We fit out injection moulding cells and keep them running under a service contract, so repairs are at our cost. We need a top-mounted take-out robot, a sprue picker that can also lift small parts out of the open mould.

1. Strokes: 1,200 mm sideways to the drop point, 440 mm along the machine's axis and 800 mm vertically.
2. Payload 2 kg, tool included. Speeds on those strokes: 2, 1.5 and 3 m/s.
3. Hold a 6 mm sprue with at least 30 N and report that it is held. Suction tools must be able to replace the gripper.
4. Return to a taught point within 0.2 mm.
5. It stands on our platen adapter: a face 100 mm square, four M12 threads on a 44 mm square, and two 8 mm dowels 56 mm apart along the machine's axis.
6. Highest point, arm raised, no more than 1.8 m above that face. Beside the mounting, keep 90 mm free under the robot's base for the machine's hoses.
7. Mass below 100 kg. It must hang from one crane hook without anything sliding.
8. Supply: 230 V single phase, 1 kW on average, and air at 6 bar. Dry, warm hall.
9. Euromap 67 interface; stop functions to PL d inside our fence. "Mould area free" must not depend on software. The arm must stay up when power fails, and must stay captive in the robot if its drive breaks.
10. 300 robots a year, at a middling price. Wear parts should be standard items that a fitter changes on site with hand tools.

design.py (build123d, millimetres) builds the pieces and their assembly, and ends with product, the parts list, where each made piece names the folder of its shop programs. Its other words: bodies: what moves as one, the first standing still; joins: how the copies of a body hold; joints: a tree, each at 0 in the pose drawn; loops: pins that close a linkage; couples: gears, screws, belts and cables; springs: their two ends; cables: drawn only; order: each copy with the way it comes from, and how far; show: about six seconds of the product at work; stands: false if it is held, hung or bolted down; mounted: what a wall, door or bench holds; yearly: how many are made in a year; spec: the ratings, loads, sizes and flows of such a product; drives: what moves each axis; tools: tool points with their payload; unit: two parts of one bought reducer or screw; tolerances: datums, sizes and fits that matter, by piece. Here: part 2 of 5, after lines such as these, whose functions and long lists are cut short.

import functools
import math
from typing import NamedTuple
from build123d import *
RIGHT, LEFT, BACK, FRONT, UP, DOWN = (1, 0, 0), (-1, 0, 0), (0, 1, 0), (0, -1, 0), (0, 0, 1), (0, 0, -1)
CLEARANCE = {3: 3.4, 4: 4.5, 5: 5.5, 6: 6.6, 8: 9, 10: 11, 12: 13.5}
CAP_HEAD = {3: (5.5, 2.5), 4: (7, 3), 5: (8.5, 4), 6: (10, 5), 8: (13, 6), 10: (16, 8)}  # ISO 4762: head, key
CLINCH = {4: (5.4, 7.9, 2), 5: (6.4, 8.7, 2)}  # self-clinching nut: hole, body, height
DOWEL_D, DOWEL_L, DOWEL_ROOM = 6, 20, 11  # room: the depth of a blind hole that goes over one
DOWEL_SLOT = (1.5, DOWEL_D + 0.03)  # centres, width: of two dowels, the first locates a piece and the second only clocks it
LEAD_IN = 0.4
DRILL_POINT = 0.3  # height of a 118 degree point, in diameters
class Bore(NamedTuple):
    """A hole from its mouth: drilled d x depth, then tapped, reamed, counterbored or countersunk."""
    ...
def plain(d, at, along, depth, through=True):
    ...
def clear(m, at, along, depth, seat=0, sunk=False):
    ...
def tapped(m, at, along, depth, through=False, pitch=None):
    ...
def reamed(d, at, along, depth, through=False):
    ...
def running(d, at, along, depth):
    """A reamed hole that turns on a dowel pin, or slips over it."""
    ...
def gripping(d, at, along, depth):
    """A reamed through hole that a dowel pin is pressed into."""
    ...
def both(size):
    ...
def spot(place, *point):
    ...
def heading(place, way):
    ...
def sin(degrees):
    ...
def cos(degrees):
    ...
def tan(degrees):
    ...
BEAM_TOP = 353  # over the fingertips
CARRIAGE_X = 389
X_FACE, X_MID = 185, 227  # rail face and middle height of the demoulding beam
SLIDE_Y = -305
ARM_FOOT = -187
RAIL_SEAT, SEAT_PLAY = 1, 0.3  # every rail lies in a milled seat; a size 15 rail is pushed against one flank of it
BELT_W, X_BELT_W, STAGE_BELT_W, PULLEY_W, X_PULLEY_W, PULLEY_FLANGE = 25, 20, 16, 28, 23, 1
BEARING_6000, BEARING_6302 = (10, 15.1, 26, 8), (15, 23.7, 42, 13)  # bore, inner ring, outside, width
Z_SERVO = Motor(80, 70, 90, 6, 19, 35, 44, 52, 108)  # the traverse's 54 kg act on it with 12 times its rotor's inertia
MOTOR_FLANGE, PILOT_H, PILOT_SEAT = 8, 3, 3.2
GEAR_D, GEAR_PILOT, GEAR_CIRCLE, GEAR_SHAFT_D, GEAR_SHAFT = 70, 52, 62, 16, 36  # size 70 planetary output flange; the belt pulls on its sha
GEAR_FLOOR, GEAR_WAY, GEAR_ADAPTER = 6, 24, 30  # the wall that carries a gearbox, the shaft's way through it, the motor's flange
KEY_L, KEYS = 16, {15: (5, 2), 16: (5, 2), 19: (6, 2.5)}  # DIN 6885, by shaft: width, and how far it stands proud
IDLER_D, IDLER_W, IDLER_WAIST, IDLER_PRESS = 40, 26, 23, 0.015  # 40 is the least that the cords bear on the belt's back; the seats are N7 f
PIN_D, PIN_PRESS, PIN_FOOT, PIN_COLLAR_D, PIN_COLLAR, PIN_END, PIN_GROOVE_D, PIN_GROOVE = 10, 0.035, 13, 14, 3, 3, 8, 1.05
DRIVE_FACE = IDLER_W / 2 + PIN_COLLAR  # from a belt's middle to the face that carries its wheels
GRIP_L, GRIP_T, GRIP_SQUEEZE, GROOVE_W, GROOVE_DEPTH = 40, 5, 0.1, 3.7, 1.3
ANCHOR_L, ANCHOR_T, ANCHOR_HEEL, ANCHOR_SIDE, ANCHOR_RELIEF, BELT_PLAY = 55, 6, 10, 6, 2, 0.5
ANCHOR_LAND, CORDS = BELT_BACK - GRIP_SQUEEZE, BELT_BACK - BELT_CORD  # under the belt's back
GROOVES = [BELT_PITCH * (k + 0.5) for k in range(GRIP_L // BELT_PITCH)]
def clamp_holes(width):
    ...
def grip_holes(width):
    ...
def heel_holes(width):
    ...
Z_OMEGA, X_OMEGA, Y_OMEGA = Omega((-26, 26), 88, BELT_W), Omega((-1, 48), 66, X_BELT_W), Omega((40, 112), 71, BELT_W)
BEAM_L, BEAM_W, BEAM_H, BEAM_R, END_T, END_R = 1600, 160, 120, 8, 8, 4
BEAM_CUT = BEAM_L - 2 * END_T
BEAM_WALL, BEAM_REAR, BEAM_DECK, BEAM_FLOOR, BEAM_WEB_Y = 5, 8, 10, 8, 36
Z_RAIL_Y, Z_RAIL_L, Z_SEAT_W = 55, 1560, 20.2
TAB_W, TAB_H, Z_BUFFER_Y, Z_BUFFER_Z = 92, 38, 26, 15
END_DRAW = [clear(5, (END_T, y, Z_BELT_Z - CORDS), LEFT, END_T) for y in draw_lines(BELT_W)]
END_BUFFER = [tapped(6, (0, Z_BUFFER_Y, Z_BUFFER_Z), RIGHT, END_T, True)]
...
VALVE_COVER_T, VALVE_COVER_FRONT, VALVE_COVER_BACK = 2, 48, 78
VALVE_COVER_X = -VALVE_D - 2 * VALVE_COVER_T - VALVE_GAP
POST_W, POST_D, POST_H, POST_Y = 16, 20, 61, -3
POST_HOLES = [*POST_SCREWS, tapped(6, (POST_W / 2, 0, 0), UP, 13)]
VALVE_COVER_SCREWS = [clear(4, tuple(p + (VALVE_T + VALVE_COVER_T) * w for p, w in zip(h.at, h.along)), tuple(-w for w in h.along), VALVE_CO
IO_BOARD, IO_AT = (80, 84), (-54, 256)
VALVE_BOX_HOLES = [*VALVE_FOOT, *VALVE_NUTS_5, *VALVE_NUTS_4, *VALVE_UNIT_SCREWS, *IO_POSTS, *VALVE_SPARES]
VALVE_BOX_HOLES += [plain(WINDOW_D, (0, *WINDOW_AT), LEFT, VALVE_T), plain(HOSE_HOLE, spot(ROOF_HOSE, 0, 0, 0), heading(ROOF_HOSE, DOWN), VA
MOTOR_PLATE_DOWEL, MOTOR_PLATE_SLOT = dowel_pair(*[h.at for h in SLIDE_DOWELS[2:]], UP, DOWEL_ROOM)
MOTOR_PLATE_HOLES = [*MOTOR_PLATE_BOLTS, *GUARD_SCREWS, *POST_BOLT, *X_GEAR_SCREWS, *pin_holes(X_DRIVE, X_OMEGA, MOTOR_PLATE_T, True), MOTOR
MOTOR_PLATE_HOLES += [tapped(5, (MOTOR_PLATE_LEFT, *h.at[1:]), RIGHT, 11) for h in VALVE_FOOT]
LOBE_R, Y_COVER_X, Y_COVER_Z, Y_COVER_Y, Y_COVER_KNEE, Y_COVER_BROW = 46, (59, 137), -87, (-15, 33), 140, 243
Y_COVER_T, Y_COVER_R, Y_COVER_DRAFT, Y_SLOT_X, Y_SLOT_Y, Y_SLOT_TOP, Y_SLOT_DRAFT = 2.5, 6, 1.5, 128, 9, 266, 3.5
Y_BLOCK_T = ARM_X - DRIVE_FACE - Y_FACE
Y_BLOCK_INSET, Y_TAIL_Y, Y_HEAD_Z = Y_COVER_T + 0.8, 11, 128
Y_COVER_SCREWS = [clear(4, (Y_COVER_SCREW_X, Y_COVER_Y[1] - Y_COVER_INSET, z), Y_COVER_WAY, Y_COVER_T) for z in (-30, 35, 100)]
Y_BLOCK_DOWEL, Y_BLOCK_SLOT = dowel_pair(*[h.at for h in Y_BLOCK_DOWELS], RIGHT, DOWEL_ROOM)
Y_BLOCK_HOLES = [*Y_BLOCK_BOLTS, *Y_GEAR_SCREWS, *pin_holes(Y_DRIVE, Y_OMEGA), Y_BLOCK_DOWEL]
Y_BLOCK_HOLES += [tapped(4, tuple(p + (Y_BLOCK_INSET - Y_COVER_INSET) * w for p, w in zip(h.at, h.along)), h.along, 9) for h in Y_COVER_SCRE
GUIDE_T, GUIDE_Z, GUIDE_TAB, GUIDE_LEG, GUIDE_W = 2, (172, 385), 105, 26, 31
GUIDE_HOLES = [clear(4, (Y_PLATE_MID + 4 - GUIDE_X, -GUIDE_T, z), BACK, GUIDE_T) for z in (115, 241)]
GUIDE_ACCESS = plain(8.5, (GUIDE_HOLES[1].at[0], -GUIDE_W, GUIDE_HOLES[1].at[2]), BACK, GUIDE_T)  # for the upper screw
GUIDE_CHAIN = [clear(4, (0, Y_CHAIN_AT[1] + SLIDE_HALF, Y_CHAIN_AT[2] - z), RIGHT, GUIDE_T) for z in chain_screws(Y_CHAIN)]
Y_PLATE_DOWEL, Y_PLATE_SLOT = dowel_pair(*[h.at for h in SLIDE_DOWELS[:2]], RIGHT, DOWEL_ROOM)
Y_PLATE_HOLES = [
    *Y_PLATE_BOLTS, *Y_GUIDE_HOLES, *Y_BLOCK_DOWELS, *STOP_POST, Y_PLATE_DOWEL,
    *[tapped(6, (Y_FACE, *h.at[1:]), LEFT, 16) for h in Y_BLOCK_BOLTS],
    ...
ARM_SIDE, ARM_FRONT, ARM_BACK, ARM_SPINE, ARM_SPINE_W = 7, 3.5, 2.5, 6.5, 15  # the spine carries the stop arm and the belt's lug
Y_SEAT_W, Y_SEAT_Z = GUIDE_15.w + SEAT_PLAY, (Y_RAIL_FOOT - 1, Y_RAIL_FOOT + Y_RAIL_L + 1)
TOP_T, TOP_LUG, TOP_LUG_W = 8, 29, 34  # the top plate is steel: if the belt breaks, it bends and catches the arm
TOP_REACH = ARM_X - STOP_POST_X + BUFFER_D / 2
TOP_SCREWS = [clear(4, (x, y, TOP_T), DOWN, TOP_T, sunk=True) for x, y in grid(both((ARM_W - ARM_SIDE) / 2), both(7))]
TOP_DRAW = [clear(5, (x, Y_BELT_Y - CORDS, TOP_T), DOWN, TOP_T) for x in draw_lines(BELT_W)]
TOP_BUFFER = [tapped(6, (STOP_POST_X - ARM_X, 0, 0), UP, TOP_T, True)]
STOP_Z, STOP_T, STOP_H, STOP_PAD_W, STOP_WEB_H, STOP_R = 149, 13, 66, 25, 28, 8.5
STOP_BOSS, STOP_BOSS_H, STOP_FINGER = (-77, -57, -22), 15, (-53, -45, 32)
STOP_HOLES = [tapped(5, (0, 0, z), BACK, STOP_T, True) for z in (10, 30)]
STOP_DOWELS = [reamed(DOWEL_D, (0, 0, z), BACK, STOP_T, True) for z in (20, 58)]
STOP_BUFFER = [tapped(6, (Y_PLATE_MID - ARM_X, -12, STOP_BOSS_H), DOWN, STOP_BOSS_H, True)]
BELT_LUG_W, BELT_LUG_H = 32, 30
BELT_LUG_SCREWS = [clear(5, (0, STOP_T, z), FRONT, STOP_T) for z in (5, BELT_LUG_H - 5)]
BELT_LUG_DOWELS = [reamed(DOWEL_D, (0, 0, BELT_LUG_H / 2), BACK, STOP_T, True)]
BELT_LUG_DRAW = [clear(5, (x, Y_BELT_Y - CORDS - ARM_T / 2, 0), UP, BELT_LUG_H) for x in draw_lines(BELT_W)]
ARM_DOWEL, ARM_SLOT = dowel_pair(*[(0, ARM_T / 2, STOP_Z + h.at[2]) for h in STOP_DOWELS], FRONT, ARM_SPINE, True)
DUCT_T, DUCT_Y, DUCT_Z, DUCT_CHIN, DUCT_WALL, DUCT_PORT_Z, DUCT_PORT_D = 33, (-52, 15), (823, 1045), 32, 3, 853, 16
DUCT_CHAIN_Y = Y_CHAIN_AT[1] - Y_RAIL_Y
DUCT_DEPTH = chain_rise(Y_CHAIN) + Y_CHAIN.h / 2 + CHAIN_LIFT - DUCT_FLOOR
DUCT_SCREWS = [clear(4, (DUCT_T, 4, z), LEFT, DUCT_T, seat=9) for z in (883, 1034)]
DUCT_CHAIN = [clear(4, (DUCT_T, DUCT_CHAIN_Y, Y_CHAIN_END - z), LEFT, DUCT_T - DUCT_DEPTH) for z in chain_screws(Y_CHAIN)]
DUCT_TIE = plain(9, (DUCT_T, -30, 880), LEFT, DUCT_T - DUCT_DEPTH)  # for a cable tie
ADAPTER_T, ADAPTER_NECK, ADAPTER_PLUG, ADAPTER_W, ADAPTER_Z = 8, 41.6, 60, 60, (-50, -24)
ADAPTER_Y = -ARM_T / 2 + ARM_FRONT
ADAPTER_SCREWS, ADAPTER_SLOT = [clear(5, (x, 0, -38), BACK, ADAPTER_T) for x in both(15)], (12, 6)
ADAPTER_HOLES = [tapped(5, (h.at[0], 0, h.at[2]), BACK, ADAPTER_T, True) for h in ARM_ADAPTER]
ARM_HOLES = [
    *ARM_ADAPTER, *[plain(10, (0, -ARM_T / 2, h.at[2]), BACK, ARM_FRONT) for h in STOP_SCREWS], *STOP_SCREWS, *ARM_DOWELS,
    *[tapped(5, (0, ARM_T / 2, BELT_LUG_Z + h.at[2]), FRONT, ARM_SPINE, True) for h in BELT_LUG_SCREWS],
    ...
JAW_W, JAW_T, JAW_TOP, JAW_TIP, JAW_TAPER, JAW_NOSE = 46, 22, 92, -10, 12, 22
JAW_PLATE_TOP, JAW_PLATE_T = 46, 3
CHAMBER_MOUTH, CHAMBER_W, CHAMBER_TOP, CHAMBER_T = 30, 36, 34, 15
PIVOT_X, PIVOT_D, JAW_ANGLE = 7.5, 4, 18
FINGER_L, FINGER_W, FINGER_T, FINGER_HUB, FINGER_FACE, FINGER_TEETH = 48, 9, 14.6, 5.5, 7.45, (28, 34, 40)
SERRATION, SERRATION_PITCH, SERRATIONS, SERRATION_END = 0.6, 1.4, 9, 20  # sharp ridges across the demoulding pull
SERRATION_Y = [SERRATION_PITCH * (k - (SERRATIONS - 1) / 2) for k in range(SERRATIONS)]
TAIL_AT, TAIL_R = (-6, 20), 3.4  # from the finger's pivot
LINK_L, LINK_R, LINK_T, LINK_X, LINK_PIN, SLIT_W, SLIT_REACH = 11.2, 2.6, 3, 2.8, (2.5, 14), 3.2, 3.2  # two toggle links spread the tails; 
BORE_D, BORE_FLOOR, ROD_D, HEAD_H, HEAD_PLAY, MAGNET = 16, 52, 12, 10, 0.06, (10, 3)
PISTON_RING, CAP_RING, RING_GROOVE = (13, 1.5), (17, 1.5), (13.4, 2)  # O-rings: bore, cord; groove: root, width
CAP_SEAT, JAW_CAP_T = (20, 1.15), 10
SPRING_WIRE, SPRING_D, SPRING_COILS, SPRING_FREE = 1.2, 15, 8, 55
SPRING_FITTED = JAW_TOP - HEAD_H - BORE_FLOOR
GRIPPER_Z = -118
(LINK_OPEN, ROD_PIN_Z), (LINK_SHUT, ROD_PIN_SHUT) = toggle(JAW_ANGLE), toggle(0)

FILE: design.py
JAW_STROKE = ROD_PIN_Z - ROD_PIN_SHUT
JAW_PLATE_SCREWS = [clear(3, (x, -JAW_PLATE_T, JAW_PLATE_TOP - 7), BACK, JAW_PLATE_T) for x in both(17.5)]
PLATE_PIVOTS = [running(PIVOT_D, (x, 0, 0), FRONT, JAW_PLATE_T) for x in both(PIVOT_X)]
JAW_PLATE_HOLES = [*JAW_PLATE_SCREWS, *PLATE_PIVOTS]
PIVOT_POSITION = 0.02  # body and plate each have both pivot holes reamed in one set-up on the mill, so any plate goes on any body
JAW_CAP_SCREWS = [clear(3, (x, 3, JAW_CAP_T), DOWN, JAW_CAP_T) for x in both(19)]
VACUUM_X, AIR_Y, PORT_THREAD = -12.5, -5, 5.2
AIR_PORTS = [  # the cylinder's; vacuum from the arm; vacuum to a suction cup
    tapped(5, (0, AIR_Y, JAW_CAP_T), DOWN, JAW_CAP_T, True), tapped(5, (VACUUM_X, AIR_Y, JAW_CAP_T), DOWN, PORT_THREAD)._replace(depth=6.5),
    tapped(5, (VACUUM_X, JAW_T / 2, JAW_CAP_T / 2), FRONT, PORT_THREAD)._replace(depth=JAW_T / 2 - AIR_Y - 1),
]
JAW_CAP_HOLES = [*JAW_CAP_SCREWS, *AIR_PORTS]
JAW_PIVOTS = [gripping(PIVOT_D, (x, CHAMBER_T / 2, 0), BACK, (JAW_T - CHAMBER_T) / 2) for x in both(PIVOT_X)]
JAW_SWITCH, JAW_SWITCH_Z = (30, 8, 20), 76  # tells by the piston's magnet whether the fingers hold a sprue
JAW_SWITCH_HOLES = [clear(3, (x, JAW_SWITCH[1], -6), FRONT, JAW_SWITCH[1]) for x in both(11)]
JAW_BODY_HOLES = [
    *JAW_PIVOTS,
    reamed(ROD_D, (0, 0, BORE_FLOOR), DOWN, BORE_FLOOR - CHAMBER_TOP, True)._replace(sink=0),
    plain(2, (0, JAW_T / 2, BORE_FLOOR + 3), FRONT, (JAW_T - BORE_D) / 2 + 0.5),
    *[tapped(5, (h.at[0], -JAW_T / 2, h.at[2] - GRIPPER_Z), BACK, 10) for h in ADAPTER_SCREWS],
    *[tapped(3, (h.at[0], -CHAMBER_T / 2, h.at[2]), BACK, 7) for h in JAW_PLATE_SCREWS],
    *[tapped(3, (*h.at[:2], JAW_TOP), DOWN, 7) for h in JAW_CAP_SCREWS],
    *[tapped(3, (h.at[0], JAW_T / 2, JAW_SWITCH_Z + h.at[2]), FRONT, 6) for h in JAW_SWITCH_HOLES],
]

BEAM = Pos(0, 0, BEAM_TOP)
Z_CARRIAGE = BEAM * Pos(CARRIAGE_X, 0, 0)
X_BEAM = BEAM * Pos(X_FACE, 0, X_MID)
X_CARRIAGE = BEAM * Pos(SLIDE_X, SLIDE_Y, X_MID)
ARM = BEAM * Pos(SLIDE_X + ARM_X, SLIDE_Y + Y_RAIL_Y, ARM_FOOT)
GRIPPER = ARM * Pos(0, ADAPTER_Y + ADAPTER_T + JAW_T / 2, GRIPPER_Z)


# ================================================================ features that many pieces share
CUT, COMMON = Mode.SUBTRACT, Mode.INTERSECT
FAR = 2000


def slab(x0, x1, y0, y1, z0, z1, mode=Mode.ADD):
    with Locations(((x0 + x1) / 2, (y0 + y1) / 2, (z0 + z1) / 2)):
        Box(abs(x1 - x0), abs(y1 - y0), abs(z1 - z0), mode=mode)


def rod(d, at, along, length, mode=Mode.ADD):
    with Locations(Plane(at, z_dir=along)):
        Cylinder(d / 2, length, align=(Align.CENTER, Align.CENTER, Align.MIN), mode=mode)


def outline(*corners):
    """A polygon; a third number rounds that corner."""
    with BuildSketch(mode=Mode.PRIVATE) as sketch:
        with BuildLine():
            Polyline(*[c[:2] for c in corners], close=True)
        make_face()
        for x, y, r in (c for c in corners if len(c) > 2 and c[2]):
            fillet(sketch.vertices().sort_by_distance((x, y, 0))[0], r)
    return sketch.sketch


def rectangle(u0, u1, v0, v1, r=0):
    return outline((u0, v0, r), (u1, v0, r), (u1, v1, r), (u0, v1, r))


def centred(size, r=0, at=(0, 0)):
    return rectangle(*[c + s for c, side in zip(at, size) for s in both(side / 2)], r)


def slot(u, v, centres, width, angle=0):
    with BuildSketch(mode=Mode.PRIVATE) as sketch:
        with Locations((u, v)):
            SlotCenterToCenter(centres, width, rotation=angle)
    return sketch.sketch


def prism(sketch, axis, start, end, mode=Mode.ADD):
    """Extrudes a sketch along x (drawn in y, z), y (drawn in x, z) or z."""
    plane, way = {"x": (Plane.YZ.offset(start), RIGHT), "y": (Plane.XZ.offset(-start), BACK), "z": (Plane.XY.offset(start), UP)}[axis]
    extrude(plane * sketch, end - start, dir=way, mode=mode)


def turned(*profile, mode=Mode.ADD):
    revolve(Plane.XZ * outline(*profile), Axis.Z, mode=mode)


def strip(t, r, *corners):
    """The section of a bent sheet: its outer face runs through the corners, turning left, with inner radius r."""
    points = [Vector(*c) for c in corners]
    lefts = [(b - a).normalized().rotate(Axis.Z, 90) for a, b in zip(points, points[1:])]
    inner = [p + (a + b) * (t / (1 + a.dot(b))) for p, a, b in zip(points, [lefts[0], *lefts], [*lefts, lefts[-1]])]
    bent = lambda k: 0 < k < len(points) - 1
    return outline(*[(p.X, p.Y, (r + t) * bent(k)) for k, p in enumerate(points)], *[(p.X, p.Y, r * bent(k)) for k, p in enumerate(inner)][::-1])


def drill(holes):
    tools = []
    for h in holes:
        past = 0.5 * h.through
        steps = [(h.d / 2, h.depth + past), (0, h.depth + (past or DRILL_POINT * h.d))]
        size = h.tap or h.ream
        if size:
            steps = [(size / 2, h.depth + past), steps[1]] if h.through else [(size / 2, h.finished), (h.d / 2, h.finished), *steps]
        r = steps[0][0]
        if h.seat:
            mouth = [(h.seat_d / 2, -0.5), (h.seat_d / 2, h.seat), (r, h.seat)]
        elif h.sink:
            mouth = [(h.sink / 2, -0.5), (h.sink / 2, 0), (r, h.sink / 2 - r)]
        else:
            mouth = [(r, -0.5)]
        section = Face(Wire.make_polygon([(u, 0, w) for u, w in [(0, -0.5), *mouth, *steps]]))
        tools.append(Plane(h.at, z_dir=h.along) * Solid.revolve(section, 360, Axis.Z))
    add(tools, mode=CUT)


def dowel_slot(way, d=DOWEL_D):
    centres, width = DOWEL_SLOT[0], DOWEL_SLOT[1] + d - DOWEL_D
    extrude(way.plane() * slot(0, 0, centres, width), way.depth, dir=way.along, mode=CUT)
    loft([way.plane().offset(depth) * slot(0, 0, centres, width + 2 * (LEAD_IN - depth)) for depth in (0, LEAD_IN)], ruled=True, mode=CUT)


def hexagon(flats, z0, z1, mode=Mode.ADD):
    with BuildSketch(mode=Mode.PRIVATE) as sketch:
        RegularPolygon(flats / 2, 6, major_radius=False)
    prism(sketch.sketch, "z", z0, z1, mode)


def tangent(a, b):
    """Heading of a belt from wheel a to wheel b, each (x, y, r); r is negative on a wheel that lies to its right."""
    dx, dy = b[0] - a[0], b[1] - a[1]
    return math.degrees(math.atan2(dy, dx) - math.asin((b[2] - a[2]) / math.hypot(dx, dy)))


def on_wheel(wheel, angle):
    return (wheel[0] + wheel[2] * sin(angle), wheel[1] - wheel[2] * cos(angle))


def wrap(wheels, headings):
    """Arcs round the wheels, each between two headings, and the straights between them."""
    for k, wheel in enumerate(wheels):
        a, b = headings[k : k + 2]
        sweep = (b - a) % 360 if wheel[2] > 0 else -((a - b) % 360)
        ThreePointArc(on_wheel(wheel, a), on_wheel(wheel, a + sweep / 2), on_wheel(wheel, b))
        if k + 1 < len(wheels):
            Line(on_wheel(wheel, b), on_wheel(wheels[k + 1], b))


# ================================================================ traverse
def beam_section():
    """Three cells: the webs stand on the foot, the thick decks carry the rails."""
    web, side = BEAM_WEB_Y + BEAM_WALL / 2, BEAM_W / 2
    with BuildSketch(mode=Mode.PRIVATE) as section:
        add(rectangle(-side, side, -BEAM_H, 0, BEAM_R))
        add(rectangle(BEAM_WALL - side, -web, BEAM_WALL - BEAM_H, -BEAM_DECK, 3), mode=CUT)
        add(rectangle(web, side - BEAM_REAR, BEAM_WALL - BEAM_H, -BEAM_DECK, 3), mode=CUT)
        add(rectangle(BEAM_WALL - web, web - BEAM_WALL, BEAM_FLOOR - BEAM_H, -BEAM_WALL, 2), mode=CUT)
    return section.sketch


def make_z_beam():
    with BuildPart() as beam:
        prism(beam_section(), "x", -BEAM_CUT / 2, BEAM_CUT / 2)
        for y in both(Z_RAIL_Y):
            slab(-FAR, FAR, y - Z_SEAT_W / 2, y + Z_SEAT_W / 2, -RAIL_SEAT, 1, CUT)
        prism(centred(FOOT_SEAT, POCKET_R, (FOOT_X, 0)), "z", -BEAM_H, FOOT_TOP, CUT)
        prism(centred(FOOT_WINDOW, POCKET_R, (FOOT_X, 0)), "z", -BEAM_WALL - 1, 0, CUT)
        dowel_slot(BEAM_SLOT)
        drill([*BEAM_HOLES, *LIFT_HOLES])
    return beam.part


def make_end_plate():
    side, tab = BEAM_W / 2, TAB_W / 2
    with BuildPart() as plate:
        prism(outline((-side, -BEAM_H, BEAM_R), (side, -BEAM_H, BEAM_R), (side, 0, BEAM_R), (tab, 0, 8), (tab, TAB_H, 6), (-tab, TAB_H, 6), (-tab, 0, 8), (-side, 0, BEAM_R)), "x", 0, END_T)
        fillet(plate.faces().sort_by(Axis.X)[-1].edges(), END_R)
        drill([*END_DRAW, *END_BUFFER])
    return plate.part


def make_foot():
    with BuildPart() as foot:
        prism(centred((FOOT_W, FOOT_W), FOOT_R), "z", -FOOT_L, 0)
        dowel_slot(FOOT_SLOT, ADAPTER_DOWEL)
        drill(FOOT_HOLES)
    return foot.part


def make_foot_plate():
    with BuildPart() as plate:
        prism(centred(FOOT_PLATE, FOOT_R), "z", 0, FOOT_PLATE_T)
        drill(FOOT_PLATE_HOLES)
    return plate.part


def make_zone_cam():
    with BuildPart() as cam:
        prism(rectangle(-CAM_L / 2, CAM_L / 2, -CAM_W / 2, CAM_W / 2, 2), "z", 0, CAM_T)
        drill(CAM_HOLES)
    return cam.part


def make_belt_anchor(width=BELT_W):
    half, heel, low = width / 2 + ANCHOR_SIDE, ANCHOR_L - ANCHOR_HEEL, -ANCHOR_LAND - GRIP_T
    with BuildPart() as anchor:
        prism(rectangle(0, ANCHOR_L, -half, half, 2), "y", low, ANCHOR_T)
        slab(0, heel, low, -ANCHOR_LAND, -half, half, CUT)
        slab(0, heel, low, 0, *both(width / 2 + BELT_PLAY), CUT)
        slab(GRIP_L, heel, low, ANCHOR_RELIEF, -half, half, CUT)
        drill([*clamp_holes(width), *heel_holes(width)])
    return anchor.part


def make_toothed_plate(width=BELT_W):
    half = width / 2 + ANCHOR_SIDE
    with BuildPart() as plate:
        slab(0, GRIP_L, -GRIP_T, 0, -half, half)
        for x in GROOVES:
            prism(slot(x, 0, width - 2 * BELT_PLAY, GROOVE_W, 90), "y", -GROOVE_DEPTH, 0, CUT)
        drill(grip_holes(width))
    return plate.part


def make_x_belt_anchor():
    return make_belt_anchor(X_BELT_W)


def make_x_toothed_plate():
    return make_toothed_plate(X_BELT_W)


def make_control_box():
    edge = 2 * BOX_T + 1
    with BuildPart() as box:
        prism(strip(BOX_T, BOX_T, (0, BOX_H), (0, 0), (BOX_D, 0), (BOX_D, BOX_LIP + 4)), "x", edge, BOX_L - edge)
        prism(strip(BOX_T, BOX_T, (0, BOX_D), (0, 0), (BOX_L, 0), (BOX_L, BOX_D)), "z", edge, BOX_H - BOX_T)
        drill([*BOX_HOLES, *BOX_NUTS, *UNIT_SCREWS, *CPU_POSTS, *GLANDS, *INLETS, EARTH_STUD])
    return box.part


def make_control_lid():
    top, back = BOX_H + BOX_T, BOX_D + BOX_T
    with BuildPart() as lid:
        prism(strip(BOX_T, BOX_T, (back, 0), (back, top), (0, top)), "x", BOX_T + 1, BOX_L - BOX_T - 1)
        prism(strip(BOX_T, BOX_T, (BOX_L + BOX_T, top - 26), (BOX_L + BOX_T, top), (-BOX_T, top), (-BOX_T, top - 26)), "y", 0, BOX_D - BOX_T - 1)
        prism(centred(E67_WINDOW, 2, E67_AT), "z", BOX_H - 1, top + 1, CUT)
        drill([*LID_SCREWS, *E67_HOLES, AIR_INLET, LID_STUD])
    return lid.part


def make_board(size):
    with BuildPart() as board:
        prism(rectangle(*both(size[0] / 2), *both(size[1] / 2), BOARD_R), "z", 0, BOARD_T)
        drill([plain(BOARD_HOLE, (x, y, BOARD_T), DOWN, BOARD_T) for x, y in board_holes(size)])
    return board.part


def make_processor_board():
    return make_board(CPU_BOARD)


def make_io_board():
    return make_board(IO_BOARD)


def make_chain_tray():
    with BuildPart() as tray:
        prism(strip(TRAY_T, TRAY_T, (0, TRAY_BACK), (0, 0), (TRAY_W, 0), (TRAY_W, TRAY_RIM)), "x", 0, TRAY_L)
        drill([*TRAY_HOLES, *TRAY_CHAIN])
    return tray.part


# ================================================================ Z carriage
def make_carriage_plate():
    (wide, front), (tongue, back) = WINDOW_IDLERS, WINDOW_TONGUE
    side = [(wide, front, WINDOW_R), (wide, DRIVE_FACE + 0.5, WINDOW_R), (tongue, DRIVE_FACE + 0.5), (tongue, back, WINDOW_R)]
    with BuildPart() as plate:
        prism(rectangle(-PLATE_L / 2, PLATE_L / 2, *PLATE_Y, 4), "z", PLATE_Z, DECK)
        slab(-FAR, FAR, -CHANNEL_W / 2, CHANNEL_W / 2, 0, CHANNEL_TOP, CUT)
        prism(outline(*side, *[(-c[0], *c[1:]) for c in side[::-1]]), "z", 0, DECK + 1, CUT)
        for x in both(tongue - WINDOW_RELIEF):
            rod(2 * WINDOW_R, (x, back - WINDOW_RELIEF, 0), UP, DECK + 1, CUT)
        drill(PLATE_HOLES)
    return plate.part


def make_stop_dog():
    with BuildPart() as dog:
        prism(rectangle(-DOG_L, 0, -DOG_W / 2, DOG_W / 2, 2), "z", -DOG_H, 0)
        drill(DOG_HOLES)
    return dog.part


def hood_section(x, inset=0, top=HOOD_TOP, floor=DECK, ridge=0):
    """The hood across x: round shoulders, upright sides, and a tuck under the waist."""
    lean = max(x - HOOD_CREASE, 0) * tan(HOOD_DRAFT) + inset
    front, back = HOOD_FRONT + max(HOOD_CREASE - x, 0) * tan(HOOD_SKEW) + lean, HOOD_BACK - lean
    tuck, r, foot = HOOD_TUCK * (HOOD_WAIST - floor) / (HOOD_WAIST - DECK), HOOD_R - inset, 2 * CORE_R * bool(inset)
    keel, crest = ([(HOOD_MID, floor - ridge)], [(HOOD_MID, top + ridge)]) if ridge else ([], [])
    return Plane.YZ.offset(x) * outline((front + tuck, floor, foot), *keel, (back - tuck, floor, foot), (back, HOOD_WAIST), (back, top, r), *crest, (front, top, r), (front, HOOD_WAIST))


def hood_body(start, end, **sizes):
    with BuildPart(mode=Mode.PRIVATE) as body:
        loft([hood_section(x, **sizes) for x in (start, HOOD_CREASE, end)], ruled=True)
    return body.part


def beyond_seam(gap=0):
    """All that lies on the cover's side of the arched seam."""
    points = [(x + gap, z) for x, z in SEAM]
    with BuildSketch(mode=Mode.PRIVATE) as side:
        with BuildLine():
            ThreePointArc(*points[:3])
            Polyline(points[2], points[3], (points[3][0], 0), (400, 0), (400, 500), (points[0][0], 500), points[0])
        make_face()
    return side.sketch


def cover_lug(hole):
    """A lug under the cover, from the roof's or the floor's edge to past its screw."""
    (x, _, z), (dx, _, dz) = hole.at, hole.along
    reach = (-45, 14) if dz < 0 else (-10, 22)
    corner = lambda run, depth: (x - dz * run + dx * depth, z + dx * run + dz * depth)
    root = [] if dz < 0 else [corner(8, LUG_T), (SEAM[3][0] - 9, DECK + HOOD_FLOOR - 1), (SEAM[3][0] - 9, DECK + 2), (SEAM[3][0] + 2, DECK + 2)]
    return outline(corner(reach[1], 0), corner(reach[0], 0), corner(reach[0], LUG_T), *(root or [corner(reach[1], LUG_T)]))


def cast_room():
    """What the sand core leaves open: the inside, the side that the cover closes, the port and the floor's window."""
    with BuildPart(mode=Mode.PRIVATE) as room:
        add(hood_body(WALL_X, COVER_NOSE, inset=HOOD_WALL, top=HOOD_TOP - HOOD_ROOF, floor=DECK + HOOD_FLOOR))
        fillet(room.faces().sort_by(Axis.X)[0].edges(), CORE_R)
        rod(PORT_D, (PORT_AT[0], HOOD_BACK - HOOD_WALL - 1, PORT_AT[1]), BACK, 40)
        prism(beyond_seam(), "y", -200, 200)
        prism(rectangle(-FLOOR_WINDOW, FLOOR_WINDOW, HOOD_FRONT + 26, HOOD_BACK - 25, 10), "z", 0, DECK + HOOD_FLOOR + 1)
        prism(rectangle(FLOOR_TONGUE[0], 0, *[HOOD_MID + y for y in both(FLOOR_TONGUE[1])], 10), "z", 0, DECK + HOOD_FLOOR + 1)
        for hole in LUG_HOLES:
            prism(cover_lug(hole), "y", HOOD_MID - LUG_W / 2, HOOD_MID + LUG_W / 2, CUT)
    return room.part


def recess():
    (x, z), (w, h) = RECESS_AT, RECESS
    return extrude(SKEW_FACE * Pos(0, 0, -RECESS_DEPTH) * rectangle(x - w / 2, x + w / 2, z - h / 2, z + h / 2, 8), 8, taper=-RECESS_DRAFT, mode=Mode.PRIVATE)


def earth_boss(stock=0):
    r, h = EARTH_BOSS_D / 2, EARTH_BOSS_H + stock
    with Locations(EARTH_FOOT):
        Cone(r, r - h * tan(RECESS_DRAFT), h, align=(Align.CENTER, Align.CENTER, Align.MIN))


def make_housing():
    with BuildPart() as housing:
        add(hood_body(HOOD_LEFT, COVER_NOSE))
        add(cast_room(), mode=CUT)
        add(recess(), mode=CUT)
        earth_boss()
        rod(HOSE_HOLE, (HOSE_X, HOOD_MID, HOOD_TOP + 1), DOWN, HOOD_ROOF + 2, CUT)
        slab(*SKIRT_X, HOOD_FRONT, HOOD_MID, DECK, DECK + SKIRT_GAP, CUT)
        dowel_slot(FLOOR_SLOT)
        dowel_slot(ROOT_SLOT)
        drill(HOUSING_HOLES)
    return housing.part


def rims(body, low=HOOD_WAIST, high=COVER_BROW[1]):
    """The sharp edges that a scoop or the chin leaves in the cover's back, between two heights."""
    def sharp(edge):
        a, b = [face.normal_at(edge @ 0.5) for face in body.faces() if any(edge.is_same(e) for e in face.edges())]
        return a.get_angle(b) > 1

    return [e for e in body.edges() if e.center().X > COVER_BROW[0] and low < e.center().Z < high and sharp(e)]

def cover_body(inset, start=HOOD_CREASE - 20):
    """The cover's skin, or what lies inset under it: an arched back with round edges, two scoops and a tucked, hollow chin."""
    rise = (HOOD_CREASE - start) * tan(COVER_SLOPE)
    with BuildSketch(mode=Mode.PRIVATE) as side:
        with BuildLine():
            Polyline((COVER_NOSE, HOOD_WAIST), (COVER_NOSE + 4, 0), (start - 10, 0), (start - 10, HOOD_TOP + rise + 10 * tan(COVER_SLOPE)), COVER_BROW)
            ThreePointArc(COVER_BROW, COVER_BELLY, (COVER_NOSE, HOOD_WAIST))
        make_face()
        fillet(side.vertices().sort_by_distance((*COVER_BROW, 0))[0], COVER_BROW_R)
        fillet(side.vertices().sort_by_distance((COVER_NOSE, HOOD_WAIST, 0))[0], 200)
        if inset:
            offset(amount=-inset)
    half = lambda x: (HOOD_BACK - HOOD_FRONT) / 2 - inset - (x - HOOD_CREASE) * tan(HOOD_DRAFT)
    with BuildPart(mode=Mode.PRIVATE) as body:
        prism(side.sketch, "y", HOOD_FRONT - 10, HOOD_BACK + 10)
        prism(outline(*[(x, HOOD_MID + way * half(x)) for x, way in ((start - 20, -1), (300, -1), (300, 1), (start - 20, 1))]), "z", -10, 500, COMMON)
        fillet([e for e in body.edges() if abs(e.center().Y - HOOD_MID) > 50 and e.center().Z > 10 and e.center().X > start], HOOD_R - inset)
        for scoop in SCOOPS:
            hollow = outline(scoop[0], (*scoop[1], SCOOP_R[0]), (*scoop[2], SCOOP_R[1]), scoop[3])
            prism(offset(hollow, inset, mode=Mode.PRIVATE) if inset else hollow, "y", HOOD_FRONT - 10, HOOD_BACK + 10, CUT)
            fillet(rims(body.part), SCOOP_BLEND - inset)
        chin = Plane((COVER_NOSE, 0, HOOD_WAIST), z_dir=(sin(CHIN_SLOPE), 0, -cos(CHIN_SLOPE)))
        split(bisect_by=chin.offset(-inset), keep=Keep.BOTTOM)
        outward, rising = Vector(sin(ARCH_SLOPE), 0, -cos(ARCH_SLOPE)), Vector(cos(ARCH_SLOPE), 0, sin(ARCH_SLOPE))
        rod(2 * (ARCH_R + inset), Vector(ARCH_FOOT, HOOD_MID, DECK) + outward * ARCH_R - rising * HOOD_WAIST, rising, HOOD_TOP, CUT)
        for way in (-1, 1):
            tuck = Vector(tan(COVER_TUCK), way, -HOOD_TUCK / (HOOD_WAIST - DECK))
            split(bisect_by=Plane((SEAM[2][0], HOOD_MID + way * (half(SEAM[2][0]) + inset), HOOD_WAIST), z_dir=tuck).offset(-inset), keep=Keep.BOTTOM)
        slab(start, 300, -200, 200, DECK - 4, 500, COMMON)
        fillet(rims(body.part, DECK, SCOOPS[-1][-1][1]), CHIN_BLEND - inset)
    return body.part


def make_hood_cover():
    with BuildPart() as cover:
        add(cover_body(0))
        add(cover_body(COVER_T), mode=CUT)
        split(bisect_by=Plane.XY.offset(DECK))
        prism(beyond_seam(SEAM_GAP), "y", -200, 200, COMMON)
        drill(COVER_SCREWS)
    return cover.part


def make_z_drive_block():
    half, feet, shoulder = DRIVE_W / 2, DRIVE_FEET / 2, DECK + FEET_T
    side = [(half, PLATE_Z), (half, DECK), (feet, DECK), (feet, shoulder), (half, shoulder, 7.5), (half, DRIVE_TOP, 12)]
    with BuildPart() as block:
        prism(outline(*side, *[(-c[0], *c[1:]) for c in side[::-1]]), "y", DRIVE_FACE, DRIVE_BACK)
        slab(-feet, feet, 0, DRIVE_BACK - DRIVE_WEB, DRIVE_NECK, FAR, CUT)
        rod(BEARING_6302[2], (0, DRIVE_FACE, Z_SHAFT_Z), BACK, DRIVE_T - SHAFT_LIP, CUT)
        rod(LIP_D, (0, DRIVE_FACE, Z_SHAFT_Z), BACK, DRIVE_T, CUT)
        prism(slot(0, Z_MOTOR_Z, MOTOR_SHIFT, Z_SERVO.pilot + 0.1, 90), "y", DRIVE_FACE, DRIVE_BACK, CUT)
        for x, z in Z_MOTOR_SCREWS:
            prism(slot(x, z, MOTOR_SHIFT, CLEARANCE[Z_SERVO.screw], 90), "y", DRIVE_FACE, DRIVE_BACK, CUT)
            prism(slot(x, z, *NUT_SLOT, 90), "y", DRIVE_BACK - NUT_SLOT_DEPTH, DRIVE_BACK, CUT)
        drill(DRIVE_HOLES)
    return block.part


Z_SEATS = (-DRIVE_BACK + SHAFT_LIP, -DRIVE_FACE - BEARING_6302[3])  # where the two bearings begin, from the belt's middle
Z_SEAT_SPANS, SEAT_RAMP, Z_SHAFT_CHAMFER = [(z, z + BEARING_6302[3]) for z in Z_SEATS], 1, 1
KEY_W, KEY_PROUD = KEYS[Z_SHAFT_D]
Z_SHAFT_ENDS, Z_KEYS, KEY_DEPTH = (-STAGE_MID - STAGE_W / 2, PULLEY_W / 2), (-STAGE_MID + 0.5, 0), KEY_W - KEY_PROUD


def z_shaft_profile(stock=0):
    """stock: left on the bearings' seats for grinding."""
    r, seat, collar, (a, b) = Z_SHAFT_D / 2, Z_SEAT_D / 2 + stock, Z_SHAFT_COLLAR / 2, Z_SHAFT_ENDS
    ((start, left), (right, end)), c = Z_SEAT_SPANS, Z_SHAFT_CHAMFER
    return [(r - c, a), (r, a + c), (r, start - SEAT_RAMP), (seat, start), (seat, left), (collar, left),
            (collar, right), (seat, right), (seat, end), (r, end + SEAT_RAMP), (r, b - c), (r - c, b)]


def keyseat(z, width=KEY_W):
    return slot(0, z, KEY_L - width, width, 90)


def make_z_shaft():
    with BuildPart() as shaft:
        turned((0, Z_SHAFT_ENDS[0]), *z_shaft_profile(), (0, Z_SHAFT_ENDS[1]))
        for z in Z_KEYS:
            prism(keyseat(z), "y", Z_SHAFT_D / 2 - KEY_DEPTH, Z_SHAFT_D, CUT)
    return shaft.part


def make_retainer():
    with BuildPart() as plate:
        prism(rectangle(*both(RETAINER[0] / 2), *both(RETAINER[1] / 2), 6), "z", 0, RETAINER_T)
        drill([*RETAINER_HOLES, plain(LIP_D, (0, 0, RETAINER_T), DOWN, RETAINER_T)])
    return plate.part


def idler_bore():
    """Half of the bore, from the mouth to the middle."""
    seat, end = (BEARING_6000[2] - IDLER_PRESS) / 2, IDLER_W / 2
    return [(seat + LEAD_IN, end), (seat, end - LEAD_IN), (seat, end - BEARING_6000[3]), (IDLER_WAIST / 2, end - BEARING_6000[3])]


def make_idler():
    half = [*idler_bore()[::-1], (IDLER_D / 2 - 0.5, IDLER_W / 2), (IDLER_D / 2, IDLER_W / 2 - 0.5)]
    with BuildPart() as idler:
        turned(*half, *[(r, -z) for r, z in half[::-1]])
    return idler.part


def pin_profile():
    r, foot, top = PIN_D / 2, (PIN_D + PIN_PRESS) / 2, PIN_COLLAR + IDLER_W + PIN_END
    return [(foot - 0.5, -PIN_FOOT), (foot, 1 - PIN_FOOT), (foot, 0), (PIN_COLLAR_D / 2, 0), (PIN_COLLAR_D / 2, PIN_COLLAR), (r, PIN_COLLAR), (r, top - LEAD_IN), (r - LEAD_IN, top)]


def make_idler_pin():
    groove = PIN_COLLAR + IDLER_W
    with BuildPart() as pin:
        turned((0, -PIN_FOOT), *pin_profile(), (0, groove + PIN_END))
        turned((PIN_GROOVE_D / 2, groove), (PIN_D, groove), (PIN_D, groove + PIN_GROOVE), (PIN_GROOVE_D / 2, groove + PIN_GROOVE), mode=CUT)
    return pin.part


def make_chain_shelf():
    with BuildPart() as shelf:
        prism(strip(SHELF_T, SHELF_T, (SHELF_W, 0), (0, 0), (0, -SHELF_LEG)), "x", *SHELF_X)
        drill([*SHELF_HOLES, *SHELF_CHAIN])
    return shelf.part


# ================================================================ demoulding beam
def x_beam_section(stock=0):
    """Rail lands stand proud of the side; two webs make three cells. stock: left on the lands for milling."""
    top, land, (left, right, cell) = X_BEAM_H / 2, X_RELIEF_H / 2, X_CELL
    with BuildSketch(mode=Mode.PRIVATE) as section:
        add(outline((-X_BEAM_W, -top, X_BEAM_R), (stock, -top, 2 + stock), (stock, -land), (-X_RELIEF, -land), (-X_RELIEF, land), (stock, land), (stock, top, 2 + stock), (-X_BEAM_W, top, X_BEAM_R)))
        add(rectangle(left, right, -cell, cell, 3), mode=CUT)
        for way in (-1, 1):
            corners = [(left, cell + X_WEB), (right, cell + X_WEB), (right, land), (-X_LAND, land + 8), (-X_LAND, top - X_DECK), (left, top - X_DECK)]
            add(outline(*[(x, way * z, 0.5 if k == 4 else 3) for k, (x, z) in enumerate(corners)][::way]), mode=CUT)
    return section.sketch


def make_x_beam():
    with BuildPart() as beam:
        prism(x_beam_section(), "y", X_TIP, X_ROOT)
        for z in X_SEAT_Z:
            prism(slot(sum(X_SEAT_Y) / 2, z, X_SEAT_Y[1] - X_SEAT_Y[0], X_SEAT_W), "x", -RAIL_SEAT, 0, CUT)
        drill(X_BEAM_HOLES)
    return beam.part


def make_x_cap():
    top, (left, right, cell) = X_BEAM_H / 2, X_CELL
    with BuildPart() as cap:
        prism(outline((-X_BEAM_W, -top, X_BEAM_R), (0, -top, CAP_R + 1), (0, top, CAP_R + 1), (-X_BEAM_W, top, X_BEAM_R)), "y", -CAP_T, 0)
        fillet(cap.faces().sort_by(Axis.Y)[0].edges(), CAP_R)
        prism(rectangle(left + 0.2, right - 0.2, 0.2 - cell, cell - 0.2, 4), "y", 0, CAP_SPIGOT)
        drill(CAP_HOLES)
    return cap.part


def make_tip_bracket():
    with BuildPart() as bracket:
        prism(outline((-8, 0, 2), (61, 0, 2), (61, BRACKET_BOSS, 2), (25, BRACKET_BOSS, 2), (25, BRACKET_T, 7), (-8, BRACKET_T, 2)), "z", 0, BRACKET_H)
        drill([*TIP_DRAW, *TIP_SCREWS, *TIP_BUFFER, TIP_DOWEL])
    return bracket.part


def make_root_bracket():
    with BuildPart() as bracket:
        prism(rectangle(-50, 8, 0, ROOT_T, 2), "z", 0, BRACKET_H)
        drill([*ROOT_DRAW, *ROOT_SCREWS, ROOT_BRACKET_DOWEL])
    return bracket.part


# ================================================================ X carriage
def make_slide_plate():
    with BuildPart() as plate:
        prism(outline((-SLIDE_HALF, SLIDE_BOTTOM, 3), (SLIDE_BACK, SLIDE_BOTTOM, 3), (SLIDE_BACK, SLIDE_TOP), (-SLIDE_HALF, SLIDE_TOP)), "x", 0, SLIDE_T)
        drill(SLIDE_HOLES)
    return plate.part


def gear_seat(place, omega, depth):
    """A gearbox's pocket from the far side, the seat for its pilot, and its shaft's way."""
    for d, floor in ((GEAR_D + 1, GEAR_FLOOR), (GEAR_PILOT, GEAR_FLOOR - PILOT_SEAT), (GEAR_WAY, 0)):
        rod(d, spot(place, 0, omega.pulley, -DRIVE_FACE - floor), heading(place, DOWN), depth, CUT)


def make_motor_plate():
    with BuildPart() as plate:
        prism(rectangle(MOTOR_PLATE_LEFT, SLIDE_T, MOTOR_PLATE_FRONT, SLIDE_BACK, 2), "z", SLIDE_TOP, MOTOR_PLATE_TOP)
        prism(rectangle(-FAR, ANCHOR_WAY[0], -FAR, ANCHOR_WAY[1], POCKET_R + 0.5), "z", SLIDE_TOP, SLIDE_TOP + ANCHOR_WAY_DEPTH, CUT)
        gear_seat(X_DRIVE, X_OMEGA, MOTOR_PLATE_T)
        dowel_slot(MOTOR_PLATE_SLOT)
        drill(MOTOR_PLATE_HOLES)
    return plate.part


def make_belt_guard():
    with BuildPart() as guard:
        prism(rectangle(*GUARD_X, 0, GUARD_T, 2), "z", -GUARD_H, 0)
        drill(GUARD_HOLES)
    return guard.part


def make_box_post():
    with BuildPart() as post:
        prism(rectangle(-POST_D / 2, POST_D / 2, 0, POST_H, 2), "x", 0, POST_W)
        drill(POST_HOLES)
    return post.part


def make_valve_box():
    edge, (front, back), (floor, roof) = 2 * VALVE_T + 0.5, VALVE_Y, VALVE_Z
    with BuildPart() as box:
        prism(strip(VALVE_T, VALVE_T, (-VALVE_FRONT, front), (0, front), (0, back), (-VALVE_D, back)), "z", floor + edge, roof - edge - 2)
        prism(outline((-2 * VALVE_T - 1, roof - edge - 2), (-2 * VALVE_T - 1, roof), (-VALVE_D - 1, roof), (-VALVE_D - 1, roof - (VALVE_D + 1) * tan(VALVE_ROOF) - 1), (-22, roof - edge - 2)), "y", front - 1, back + 1, CUT)
        prism(strip(VALVE_T, VALVE_T, (-VALVE_D, floor), (0, floor), (0, roof), (-VALVE_D, roof - VALVE_D * tan(VALVE_ROOF))), "y", front + edge, back - edge)
        drill(VALVE_BOX_HOLES)
    return box.part


def make_valve_cover():
    t, left, front, back = VALVE_COVER_T, VALVE_COVER_X, VALVE_Y[0] - VALVE_COVER_T, VALVE_Y[1] + VALVE_COVER_T
    start = VALVE_Z[1] + (left + 2 * t) * tan(VALVE_ROOF) - 2
    with BuildPart() as cover:
        prism(strip(t, t, (-VALVE_COVER_BACK, back), (left, back), (left, front), (-VALVE_COVER_FRONT, front)), "z", VALVE_Z[0], VALVE_Z[1])
        prism(outline((left - 1, start), (left + 2 * t + 1, start), (0, VALVE_Z[1] - 2), (0, FAR), (left - 1, FAR)), "y", front - 1, back + 1, CUT)
        drill(VALVE_COVER_SCREWS)
    return cover.part


def make_y_plate():
    with BuildPart() as plate:
        bottom, top = Y_PLATE_Z
        prism(outline((-SLIDE_HALF, bottom, 3), (Y_PLATE_BACK, bottom, 3), (Y_PLATE_BACK, top - 36, 3), (Y_PLATE_BACK - 22, top, 3), (-SLIDE_HALF, top, 3)), "x", SLIDE_T, Y_FACE)
        dowel_slot(Y_PLATE_SLOT)
        drill(Y_PLATE_HOLES)
    return plate.part


def lobe_outline(inset):
    """The Y cover from the side: a narrow leg that swells into a lobe round the pulley."""
    (front, back), lobe = Y_COVER_Y, (*Y_GEAR_AT, LOBE_R)
    knee, brow = (back, Y_COVER_KNEE), (front, Y_COVER_BROW)
    rising, falling = tangent((*knee, 0), lobe), tangent(lobe, (*brow, 0))
    with BuildSketch(mode=Mode.PRIVATE) as side:
        with BuildLine():
            Polyline(on_wheel(lobe, falling), brow, (front, Y_COVER_Z), (back, Y_COVER_Z), knee, on_wheel(lobe, rising))
            wrap([lobe], (rising, falling))
        make_face()
        for corner, r in ((knee, 60), (brow, 20), ((front, Y_COVER_Z), 10), ((back, Y_COVER_Z), 10)):
            fillet(side.vertices().sort_by_distance((*corner, 0))[0], r)
        if inset:
            offset(amount=-inset)
    return side.sketch


def make_y_drive_block():
    with BuildPart() as block:
        prism(lobe_outline(Y_BLOCK_INSET), "x", Y_FACE, Y_FACE + Y_BLOCK_T)
        prism(rectangle(-50, Y_TAIL_Y, -200, Y_HEAD_Z, 10), "x", 0, FAR, CUT)
        gear_seat(Y_DRIVE, Y_OMEGA, Y_BLOCK_T)
        dowel_slot(Y_BLOCK_SLOT)
        drill(Y_BLOCK_HOLES)
    return block.part


def y_cover_body(inset, past=0):
    with BuildPart(mode=Mode.PRIVATE) as body:
        foot, face = Y_COVER_X[0] - past, Y_COVER_X[1] - inset
        loft([Plane.YZ.offset(x) * lobe_outline(inset + (x - Y_COVER_X[0]) * tan(Y_COVER_DRAFT)) for x in (foot, face)], ruled=True)
        fillet(body.faces().sort_by(Axis.X)[-1].edges(), Y_COVER_R - inset)
    return body.part


def y_cover_slot():
    """The way for the belt, its idlers and its lower anchor, through the wall that faces the arm and out at the bottom."""
    ends = [(x, (Y_SLOT_X - x) * tan(Y_SLOT_DRAFT)) for x in (Y_COVER_X[0] - 1, Y_SLOT_X)]
    sections = [Plane.YZ.offset(x) * rectangle(-FAR, Y_SLOT_Y + more, -FAR, Y_SLOT_TOP + more, 9) for x, more in ends]
    return loft(sections, ruled=True, mode=Mode.PRIVATE)


def make_y_cover():
    with BuildPart() as cover:
        add(y_cover_body(0))
        add(y_cover_body(Y_COVER_T, 1), mode=CUT)
        add(y_cover_slot(), mode=CUT)
        drill(Y_COVER_SCREWS)
    return cover.part


def make_chain_guide():
    with BuildPart() as guide:
        prism(strip(GUIDE_T, GUIDE_T, (GUIDE_LEG, 0), (0, 0), (0, -GUIDE_W), (GUIDE_LEG, -GUIDE_W)), "z", *GUIDE_Z)
        slab(2 * GUIDE_T + 1, GUIDE_LEG, -GUIDE_T, 0, GUIDE_TAB, GUIDE_Z[0])
        drill([*GUIDE_HOLES, GUIDE_ACCESS, *GUIDE_CHAIN])
    return guide.part


# ================================================================ vertical arm and gripper
def arm_section():
    x, y, spine = ARM_W / 2 - ARM_SIDE, ARM_T / 2 - ARM_BACK, ARM_SPINE_W / 2
    side = [(x, ADAPTER_Y), (x, y), (spine, y), (spine, ARM_T / 2 - ARM_SPINE)]
    with BuildSketch(mode=Mode.PRIVATE) as section:
        add(centred((ARM_W, ARM_T), ARM_R))
        add(outline(*[(u, v, 0.5) for u, v in side], *[(-u, v, 0.5) for u, v in side[::-1]]), mode=CUT)
    return section.sketch


def make_arm():
    with BuildPart() as arm:
        prism(arm_section(), "z", 0, ARM_L)
        prism(slot(SEAT_PLAY / 2, sum(Y_SEAT_Z) / 2, Y_SEAT_Z[1] - Y_SEAT_Z[0], Y_SEAT_W, 90), "x", -ARM_W / 2, RAIL_SEAT - ARM_W / 2, CUT)
        drill(ARM_HOLES)
        dowel_slot(ARM_SLOT)
    return arm.part


def make_top_plate():
    x, y, lug = ARM_W / 2 + 1, ARM_T / 2 + 1, TOP_LUG_W / 2
    with BuildPart() as plate:
        prism(outline((-TOP_REACH, -y, 6), (x, -y, ARM_R), (x, y, ARM_R), (lug, y, 7), (lug, TOP_LUG, 5), (-lug, TOP_LUG, 5), (-lug, y, 7), (-TOP_REACH, y, 6)), "z", 0, TOP_T)
        drill([*TOP_SCREWS, *TOP_DRAW, *TOP_BUFFER])
    return plate.part


def make_stop_arm():
    """A pad on the arm's back, a web to the buffer's boss, and the finger that the arm-up switch sees."""
    (left, right, front), (x0, x1, reach), pad = STOP_BOSS, STOP_FINGER, STOP_PAD_W / 2
    with BuildPart() as stop:
        plan = [(left, front, 2), (right, front, 2), (right, 0, STOP_R), (pad, 0), (pad, STOP_T), (x1, STOP_T, STOP_R), (x1, reach, 2), (x0, reach, 2), (x0, STOP_T, STOP_R), (left, STOP_T, 2)]
        prism(outline(*plan), "z", 0, STOP_H)
        slab(-FAR, -pad, -FAR, STOP_T + STOP_R, STOP_WEB_H, FAR, CUT)
        slab(-FAR, x0, -FAR, FAR, STOP_BOSS_H, FAR, CUT)
        slab(x0, 0, -FAR, 0, STOP_BOSS_H, FAR, CUT)
        drill([*STOP_HOLES, *STOP_DOWELS, *STOP_BUFFER])
    return stop.part


def make_belt_lug():
    with BuildPart() as lug:
        prism(rectangle(*both(BELT_LUG_W / 2), 0, BELT_LUG_H, 2), "y", 0, STOP_T)
        drill([*BELT_LUG_SCREWS, *BELT_LUG_DOWELS, *BELT_LUG_DRAW])
    return lug.part


def make_chain_bracket():
    (front, back), (bottom, top), wall, side = DUCT_Y, DUCT_Z, DUCT_WALL, DUCT_CHAIN_Y + Y_CHAIN.w / 2 + 1
    with BuildPart() as duct:
        prism(outline((front, bottom + DUCT_CHIN, 4), (back, bottom, 4), (back, top, 2), (front, top, 2)), "x", 0, DUCT_T)
        room = [(front + wall, bottom + DUCT_CHIN + wall, 7), (back - 5, bottom + wall + 4, 7), (back - 5, DUCT_PORT_Z + 18, 7), (side, DUCT_PORT_Z + 18, 4), (side, top + 20), (front + wall, top + 20)]
        prism(outline(*room), "x", -1, DUCT_DEPTH, CUT)
        drill([*DUCT_SCREWS, *DUCT_CHAIN, DUCT_TIE])
    return duct.part


def make_adapter():
    neck, half, (bottom, top) = ADAPTER_NECK / 2 - 0.4, ADAPTER_W / 2, ADAPTER_Z
    side = [(half, bottom, 3), (half, top, 3), (neck, top, 4.5), (neck, ADAPTER_PLUG, 3)]
    with BuildPart() as adapter:
        prism(outline(*side, *[(-x, z, r) for x, z, r in side[::-1]]), "y", 0, ADAPTER_T)
        for x, _, z in (screw.at for screw in ADAPTER_SCREWS):
            prism(slot(x, z, *ADAPTER_SLOT), "y", 0, ADAPTER_T, CUT)
        drill(ADAPTER_HOLES)
    return adapter.part


def jaw_outline(top):
    half, nose = JAW_W / 2, JAW_NOSE / 2
    return outline((-half, top), (-half, JAW_TAPER, 10), (-nose, JAW_TIP, 8), (nose, JAW_TIP, 8), (half, JAW_TAPER, 10), (half, top))


def make_gripper_body():
    bore, seat = BORE_D / 2, JAW_TOP - CAP_SEAT[1]
    side = [(JAW_W, -30), (JAW_W, 4), (CHAMBER_MOUTH / 2, 4), (CHAMBER_W / 2, 16, 5), (CHAMBER_W / 2, CHAMBER_TOP, 5)]
    with BuildPart() as body:
        prism(jaw_outline(JAW_TOP), "y", -JAW_T / 2, JAW_T / 2)
        slab(-JAW_W, JAW_W, -JAW_T, -CHAMBER_T / 2, -JAW_W, JAW_PLATE_TOP, CUT)
        prism(outline(*side, *[(-c[0], *c[1:]) for c in side[::-1]]), "y", -JAW_T, CHAMBER_T / 2, CUT)
        turned((0, BORE_FLOOR), (bore, BORE_FLOOR), (bore, seat - LEAD_IN), (bore + LEAD_IN, seat), (CAP_SEAT[0] / 2, seat), (CAP_SEAT[0] / 2, JAW_TOP), (0, JAW_TOP), mode=CUT)
        drill(JAW_BODY_HOLES)
    return body.part


def make_gripper_cap():
    with BuildPart() as cap:
        slab(-JAW_W / 2, JAW_W / 2, -JAW_T / 2, JAW_T / 2, 0, JAW_CAP_T)
        drill(JAW_CAP_HOLES)
    return cap.part


def make_gripper_plate():
    with BuildPart() as plate:
        prism(jaw_outline(JAW_PLATE_TOP - 0.3), "y", -JAW_PLATE_T, 0)
        drill(JAW_PLATE_HOLES)
    return plate.part


PISTON_L = JAW_TOP - ROD_PIN_Z + SLIT_REACH
ROD_HOLES = [reamed(LINK_PIN[0], (x, -ROD_D / 2, SLIT_REACH), BACK, ROD_D, True)._replace(sink=0) for x in both(LINK_X)]
MAGNET_SEAT = plain(MAGNET[0] + 0.1, (0, 0, PISTON_L), DOWN, MAGNET[1] + 0.1, False)


def piston_profile():
    r, head, neck = (ROD_D - 0.04) / 2, (BORE_D - HEAD_PLAY) / 2, PISTON_L - HEAD_H
    return [(r - 0.5, 0), (r, 0.5), (r, neck), (head - 0.3, neck), (head, neck + 0.3), (head, PISTON_L)]


def make_piston():
    (root, width), middle = RING_GROOVE, PISTON_L - HEAD_H / 2
    with BuildPart() as piston:
        turned((0, 0), *piston_profile(), (0, PISTON_L))
        turned((root / 2, middle - width / 2), (BORE_D, middle - width / 2), (BORE_D, middle + width / 2), (root / 2, middle + width / 2), mode=CUT)
        slab(-ROD_D, ROD_D, *both(SLIT_W / 2), 0, 2 * SLIT_REACH, CUT)
        drill([*ROD_HOLES, MAGNET_SEAT])
    return piston.part


LINK_HOLES = [running(LINK_PIN[0], (0, -LINK_T / 2, z), BACK, LINK_T)._replace(sink=0) for z in (0, -LINK_L)]
TAIL_T = (FINGER_T - SLIT_W) / 2

FINGER_HOLES = [running(PIVOT_D, (0, -FINGER_T / 2, 0), BACK, FINGER_T), reamed(LINK_PIN[0], (TAIL_AT[0], SLIT_W / 2, TAIL_AT[1]), BACK, TAIL_T, True)]


def make_toggle_link():
    with BuildPart() as link:
        prism(slot(0, -LINK_L / 2, LINK_L, 2 * LINK_R, 90), "y", *both(LINK_T / 2))
        drill(LINK_HOLES)
    return link.part


def make_finger():
    """Drawn shut, about its pivot. Its tail lies to one side of the toggle link."""
    hub, end, heel = (0, 0, FINGER_HUB), (*TAIL_AT, TAIL_R), FINGER_FACE - FINGER_W
    out, back = tangent(hub, end), tangent(end, hub)
    with BuildPart() as finger:
        with BuildSketch(mode=Mode.PRIVATE) as jaw:
            Circle(FINGER_HUB)
            add(outline((heel - 1.5, 0), (heel, -FINGER_L, 1), (FINGER_FACE, -FINGER_L, 0.5), (FINGER_FACE, -12), (FINGER_HUB - 2, 0)))
            with Locations(*[(FINGER_FACE + 0.9, -z) for z in FINGER_TEETH]):
                Circle(1.6, mode=CUT)
        prism(jaw.sketch, "y", -FINGER_T / 2, FINGER_T / 2)
        with BuildSketch(mode=Mode.PRIVATE) as tail:
            with BuildLine():
                wrap([hub, end], (back, out, back))
                Line(on_wheel(end, back), on_wheel(hub, back))
            make_face()
        prism(tail.sketch, "y", FINGER_T / 2 - TAIL_T, FINGER_T / 2)
        for y in SERRATION_Y:
            prism(outline((FINGER_FACE - SERRATION, y), (FINGER_FACE, y - SERRATION), (FINGER_FACE, y + SERRATION)), "z", -FINGER_L, -SERRATION_END, CUT)
            with Locations(Plane((FINGER_FACE, y, -SERRATION_END), x_dir=DOWN, z_dir=LEFT)):
                Cone(SERRATION, 0, SERRATION, align=(Align.CENTER, Align.CENTER, Align.MIN), mode=CUT)
        drill(FINGER_HOLES)
    return finger.part


def make_spring():
    with BuildPart() as spring:
        turned((SPRING_D / 2 - SPRING_WIRE, 0), (SPRING_D / 2, 0), (SPRING_D / 2, SPRING_FITTED), (SPRING_D / 2 - SPRING_WIRE, SPRING_FITTED))
    return spring.part


# ================================================================ bought parts
@functools.cache
def make_screw(standard, d, length):
    r, (head, key) = d / 2, CAP_HEAD[d]
    tip = [(0, -length), (r - 0.12 * d, -length), (r, 0.12 * d - length)]
    top, socket, profile = {
        "ISO4762": (d, key, [(r, 0), (head / 2, 0), (head / 2, 0.9 * d), (head / 2 - 0.08 * d, d)]),
        "ISO7380": (0.55 * d, 0.62 * d, [(r, 0), (0.95 * d, 0), (0.95 * d, 0.08 * d), (0.8 * d, 0.3 * d), (0.4 * d, 0.55 * d)]),
        "ISO10642": (0, 0.62 * d, [(r, -0.62 * d), (1.12 * d, 0)]),
        "ISO4026": (0, 0.5 * d, [(r, 0)]),
        "ISO4017": (0, 0, [(r, 0)]),
    }[standard]
    with BuildPart() as screw:
        turned(*tip, *profile, (0, top))
        if socket:
            hexagon(socket, top - 0.4 * d, top + 1, CUT)
        else:
            hexagon(1.6 * d, 0, 0.7 * d)
    return screw.part


def make_tube(bore, outside, z0, z1):
    with BuildPart() as tube:
        turned((bore / 2, z0), (outside / 2, z0), (outside / 2, z1), (bore / 2, z1))
    return tube.part


def make_dowel(d, length):
    with BuildPart() as dowel:
        turned((0, 0), (0.4 * d, 0), (d / 2, 0.1 * d), (d / 2, length - 0.1 * d), (0.4 * d, length), (0, length))
    return dowel.part


def make_nut(d, flats, h):
    with BuildPart() as nut:
        hexagon(flats, 0, h)
        rod(d, (0, 0, 0), UP, h, CUT)
    return nut.part


def make_clinch_nut(d):
    hole, body, h = CLINCH[d]
    with BuildPart() as nut:
        turned((d / 2, -0.9), (hole / 2, -0.9), (hole / 2, 0), (body / 2, 0), (body / 2, h), (d / 2, h))
    return nut.part


def make_clip():
    with BuildPart() as clip:
        add(make_tube(PIN_GROOVE_D, 2 * PIN_GROOVE_D, 0, 1))
        slab(0, PIN_D, -0.42 * PIN_GROOVE_D, 0.42 * PIN_GROOVE_D, 0, 1, CUT)
    return clip.part


def make_o_ring(bore, cord):
    with BuildPart() as ring:
        Torus((bore + cord) / 2, cord / 2)
    return ring.part


def make_inner_ring(bearing):
    return make_tube(bearing[0], bearing[1], 0, bearing[3])


def make_outer_ring(bearing):
    bore, inner, outside, width = bearing
    with BuildPart() as ring:
        land = outside / 2 - 2
        turned((inner / 2 + 0.05, 0.3), (land, 0.3), (land, 0), (outside / 2, 0), (outside / 2, width), (land, width), (land, width - 0.3), (inner / 2 + 0.05, width - 0.3))
    return ring.part


def make_key():
    with BuildPart() as key:
        prism(keyseat(0), "y", 0, KEY_W)
    return key.part


def rail_section(guide, play=0):
    w, h = guide.w / 2 + play, guide.h
    side = [(w, 0), (w, 0.35 * h), (0.72 * w, 0.5 * h), (0.72 * w, 0.62 * h), (w, 0.78 * h), (w, 0.92 * h + play), (0.85 * w, h + play)]
    return outline(*side, *[(-y, z) for y, z in side[::-1]])


def rail_holes(guide, places):
    return [Bore((x, 0, guide.h), DOWN, guide.hole, guide.h, seat_d=guide.seat_d, seat=guide.seat) for x in places]
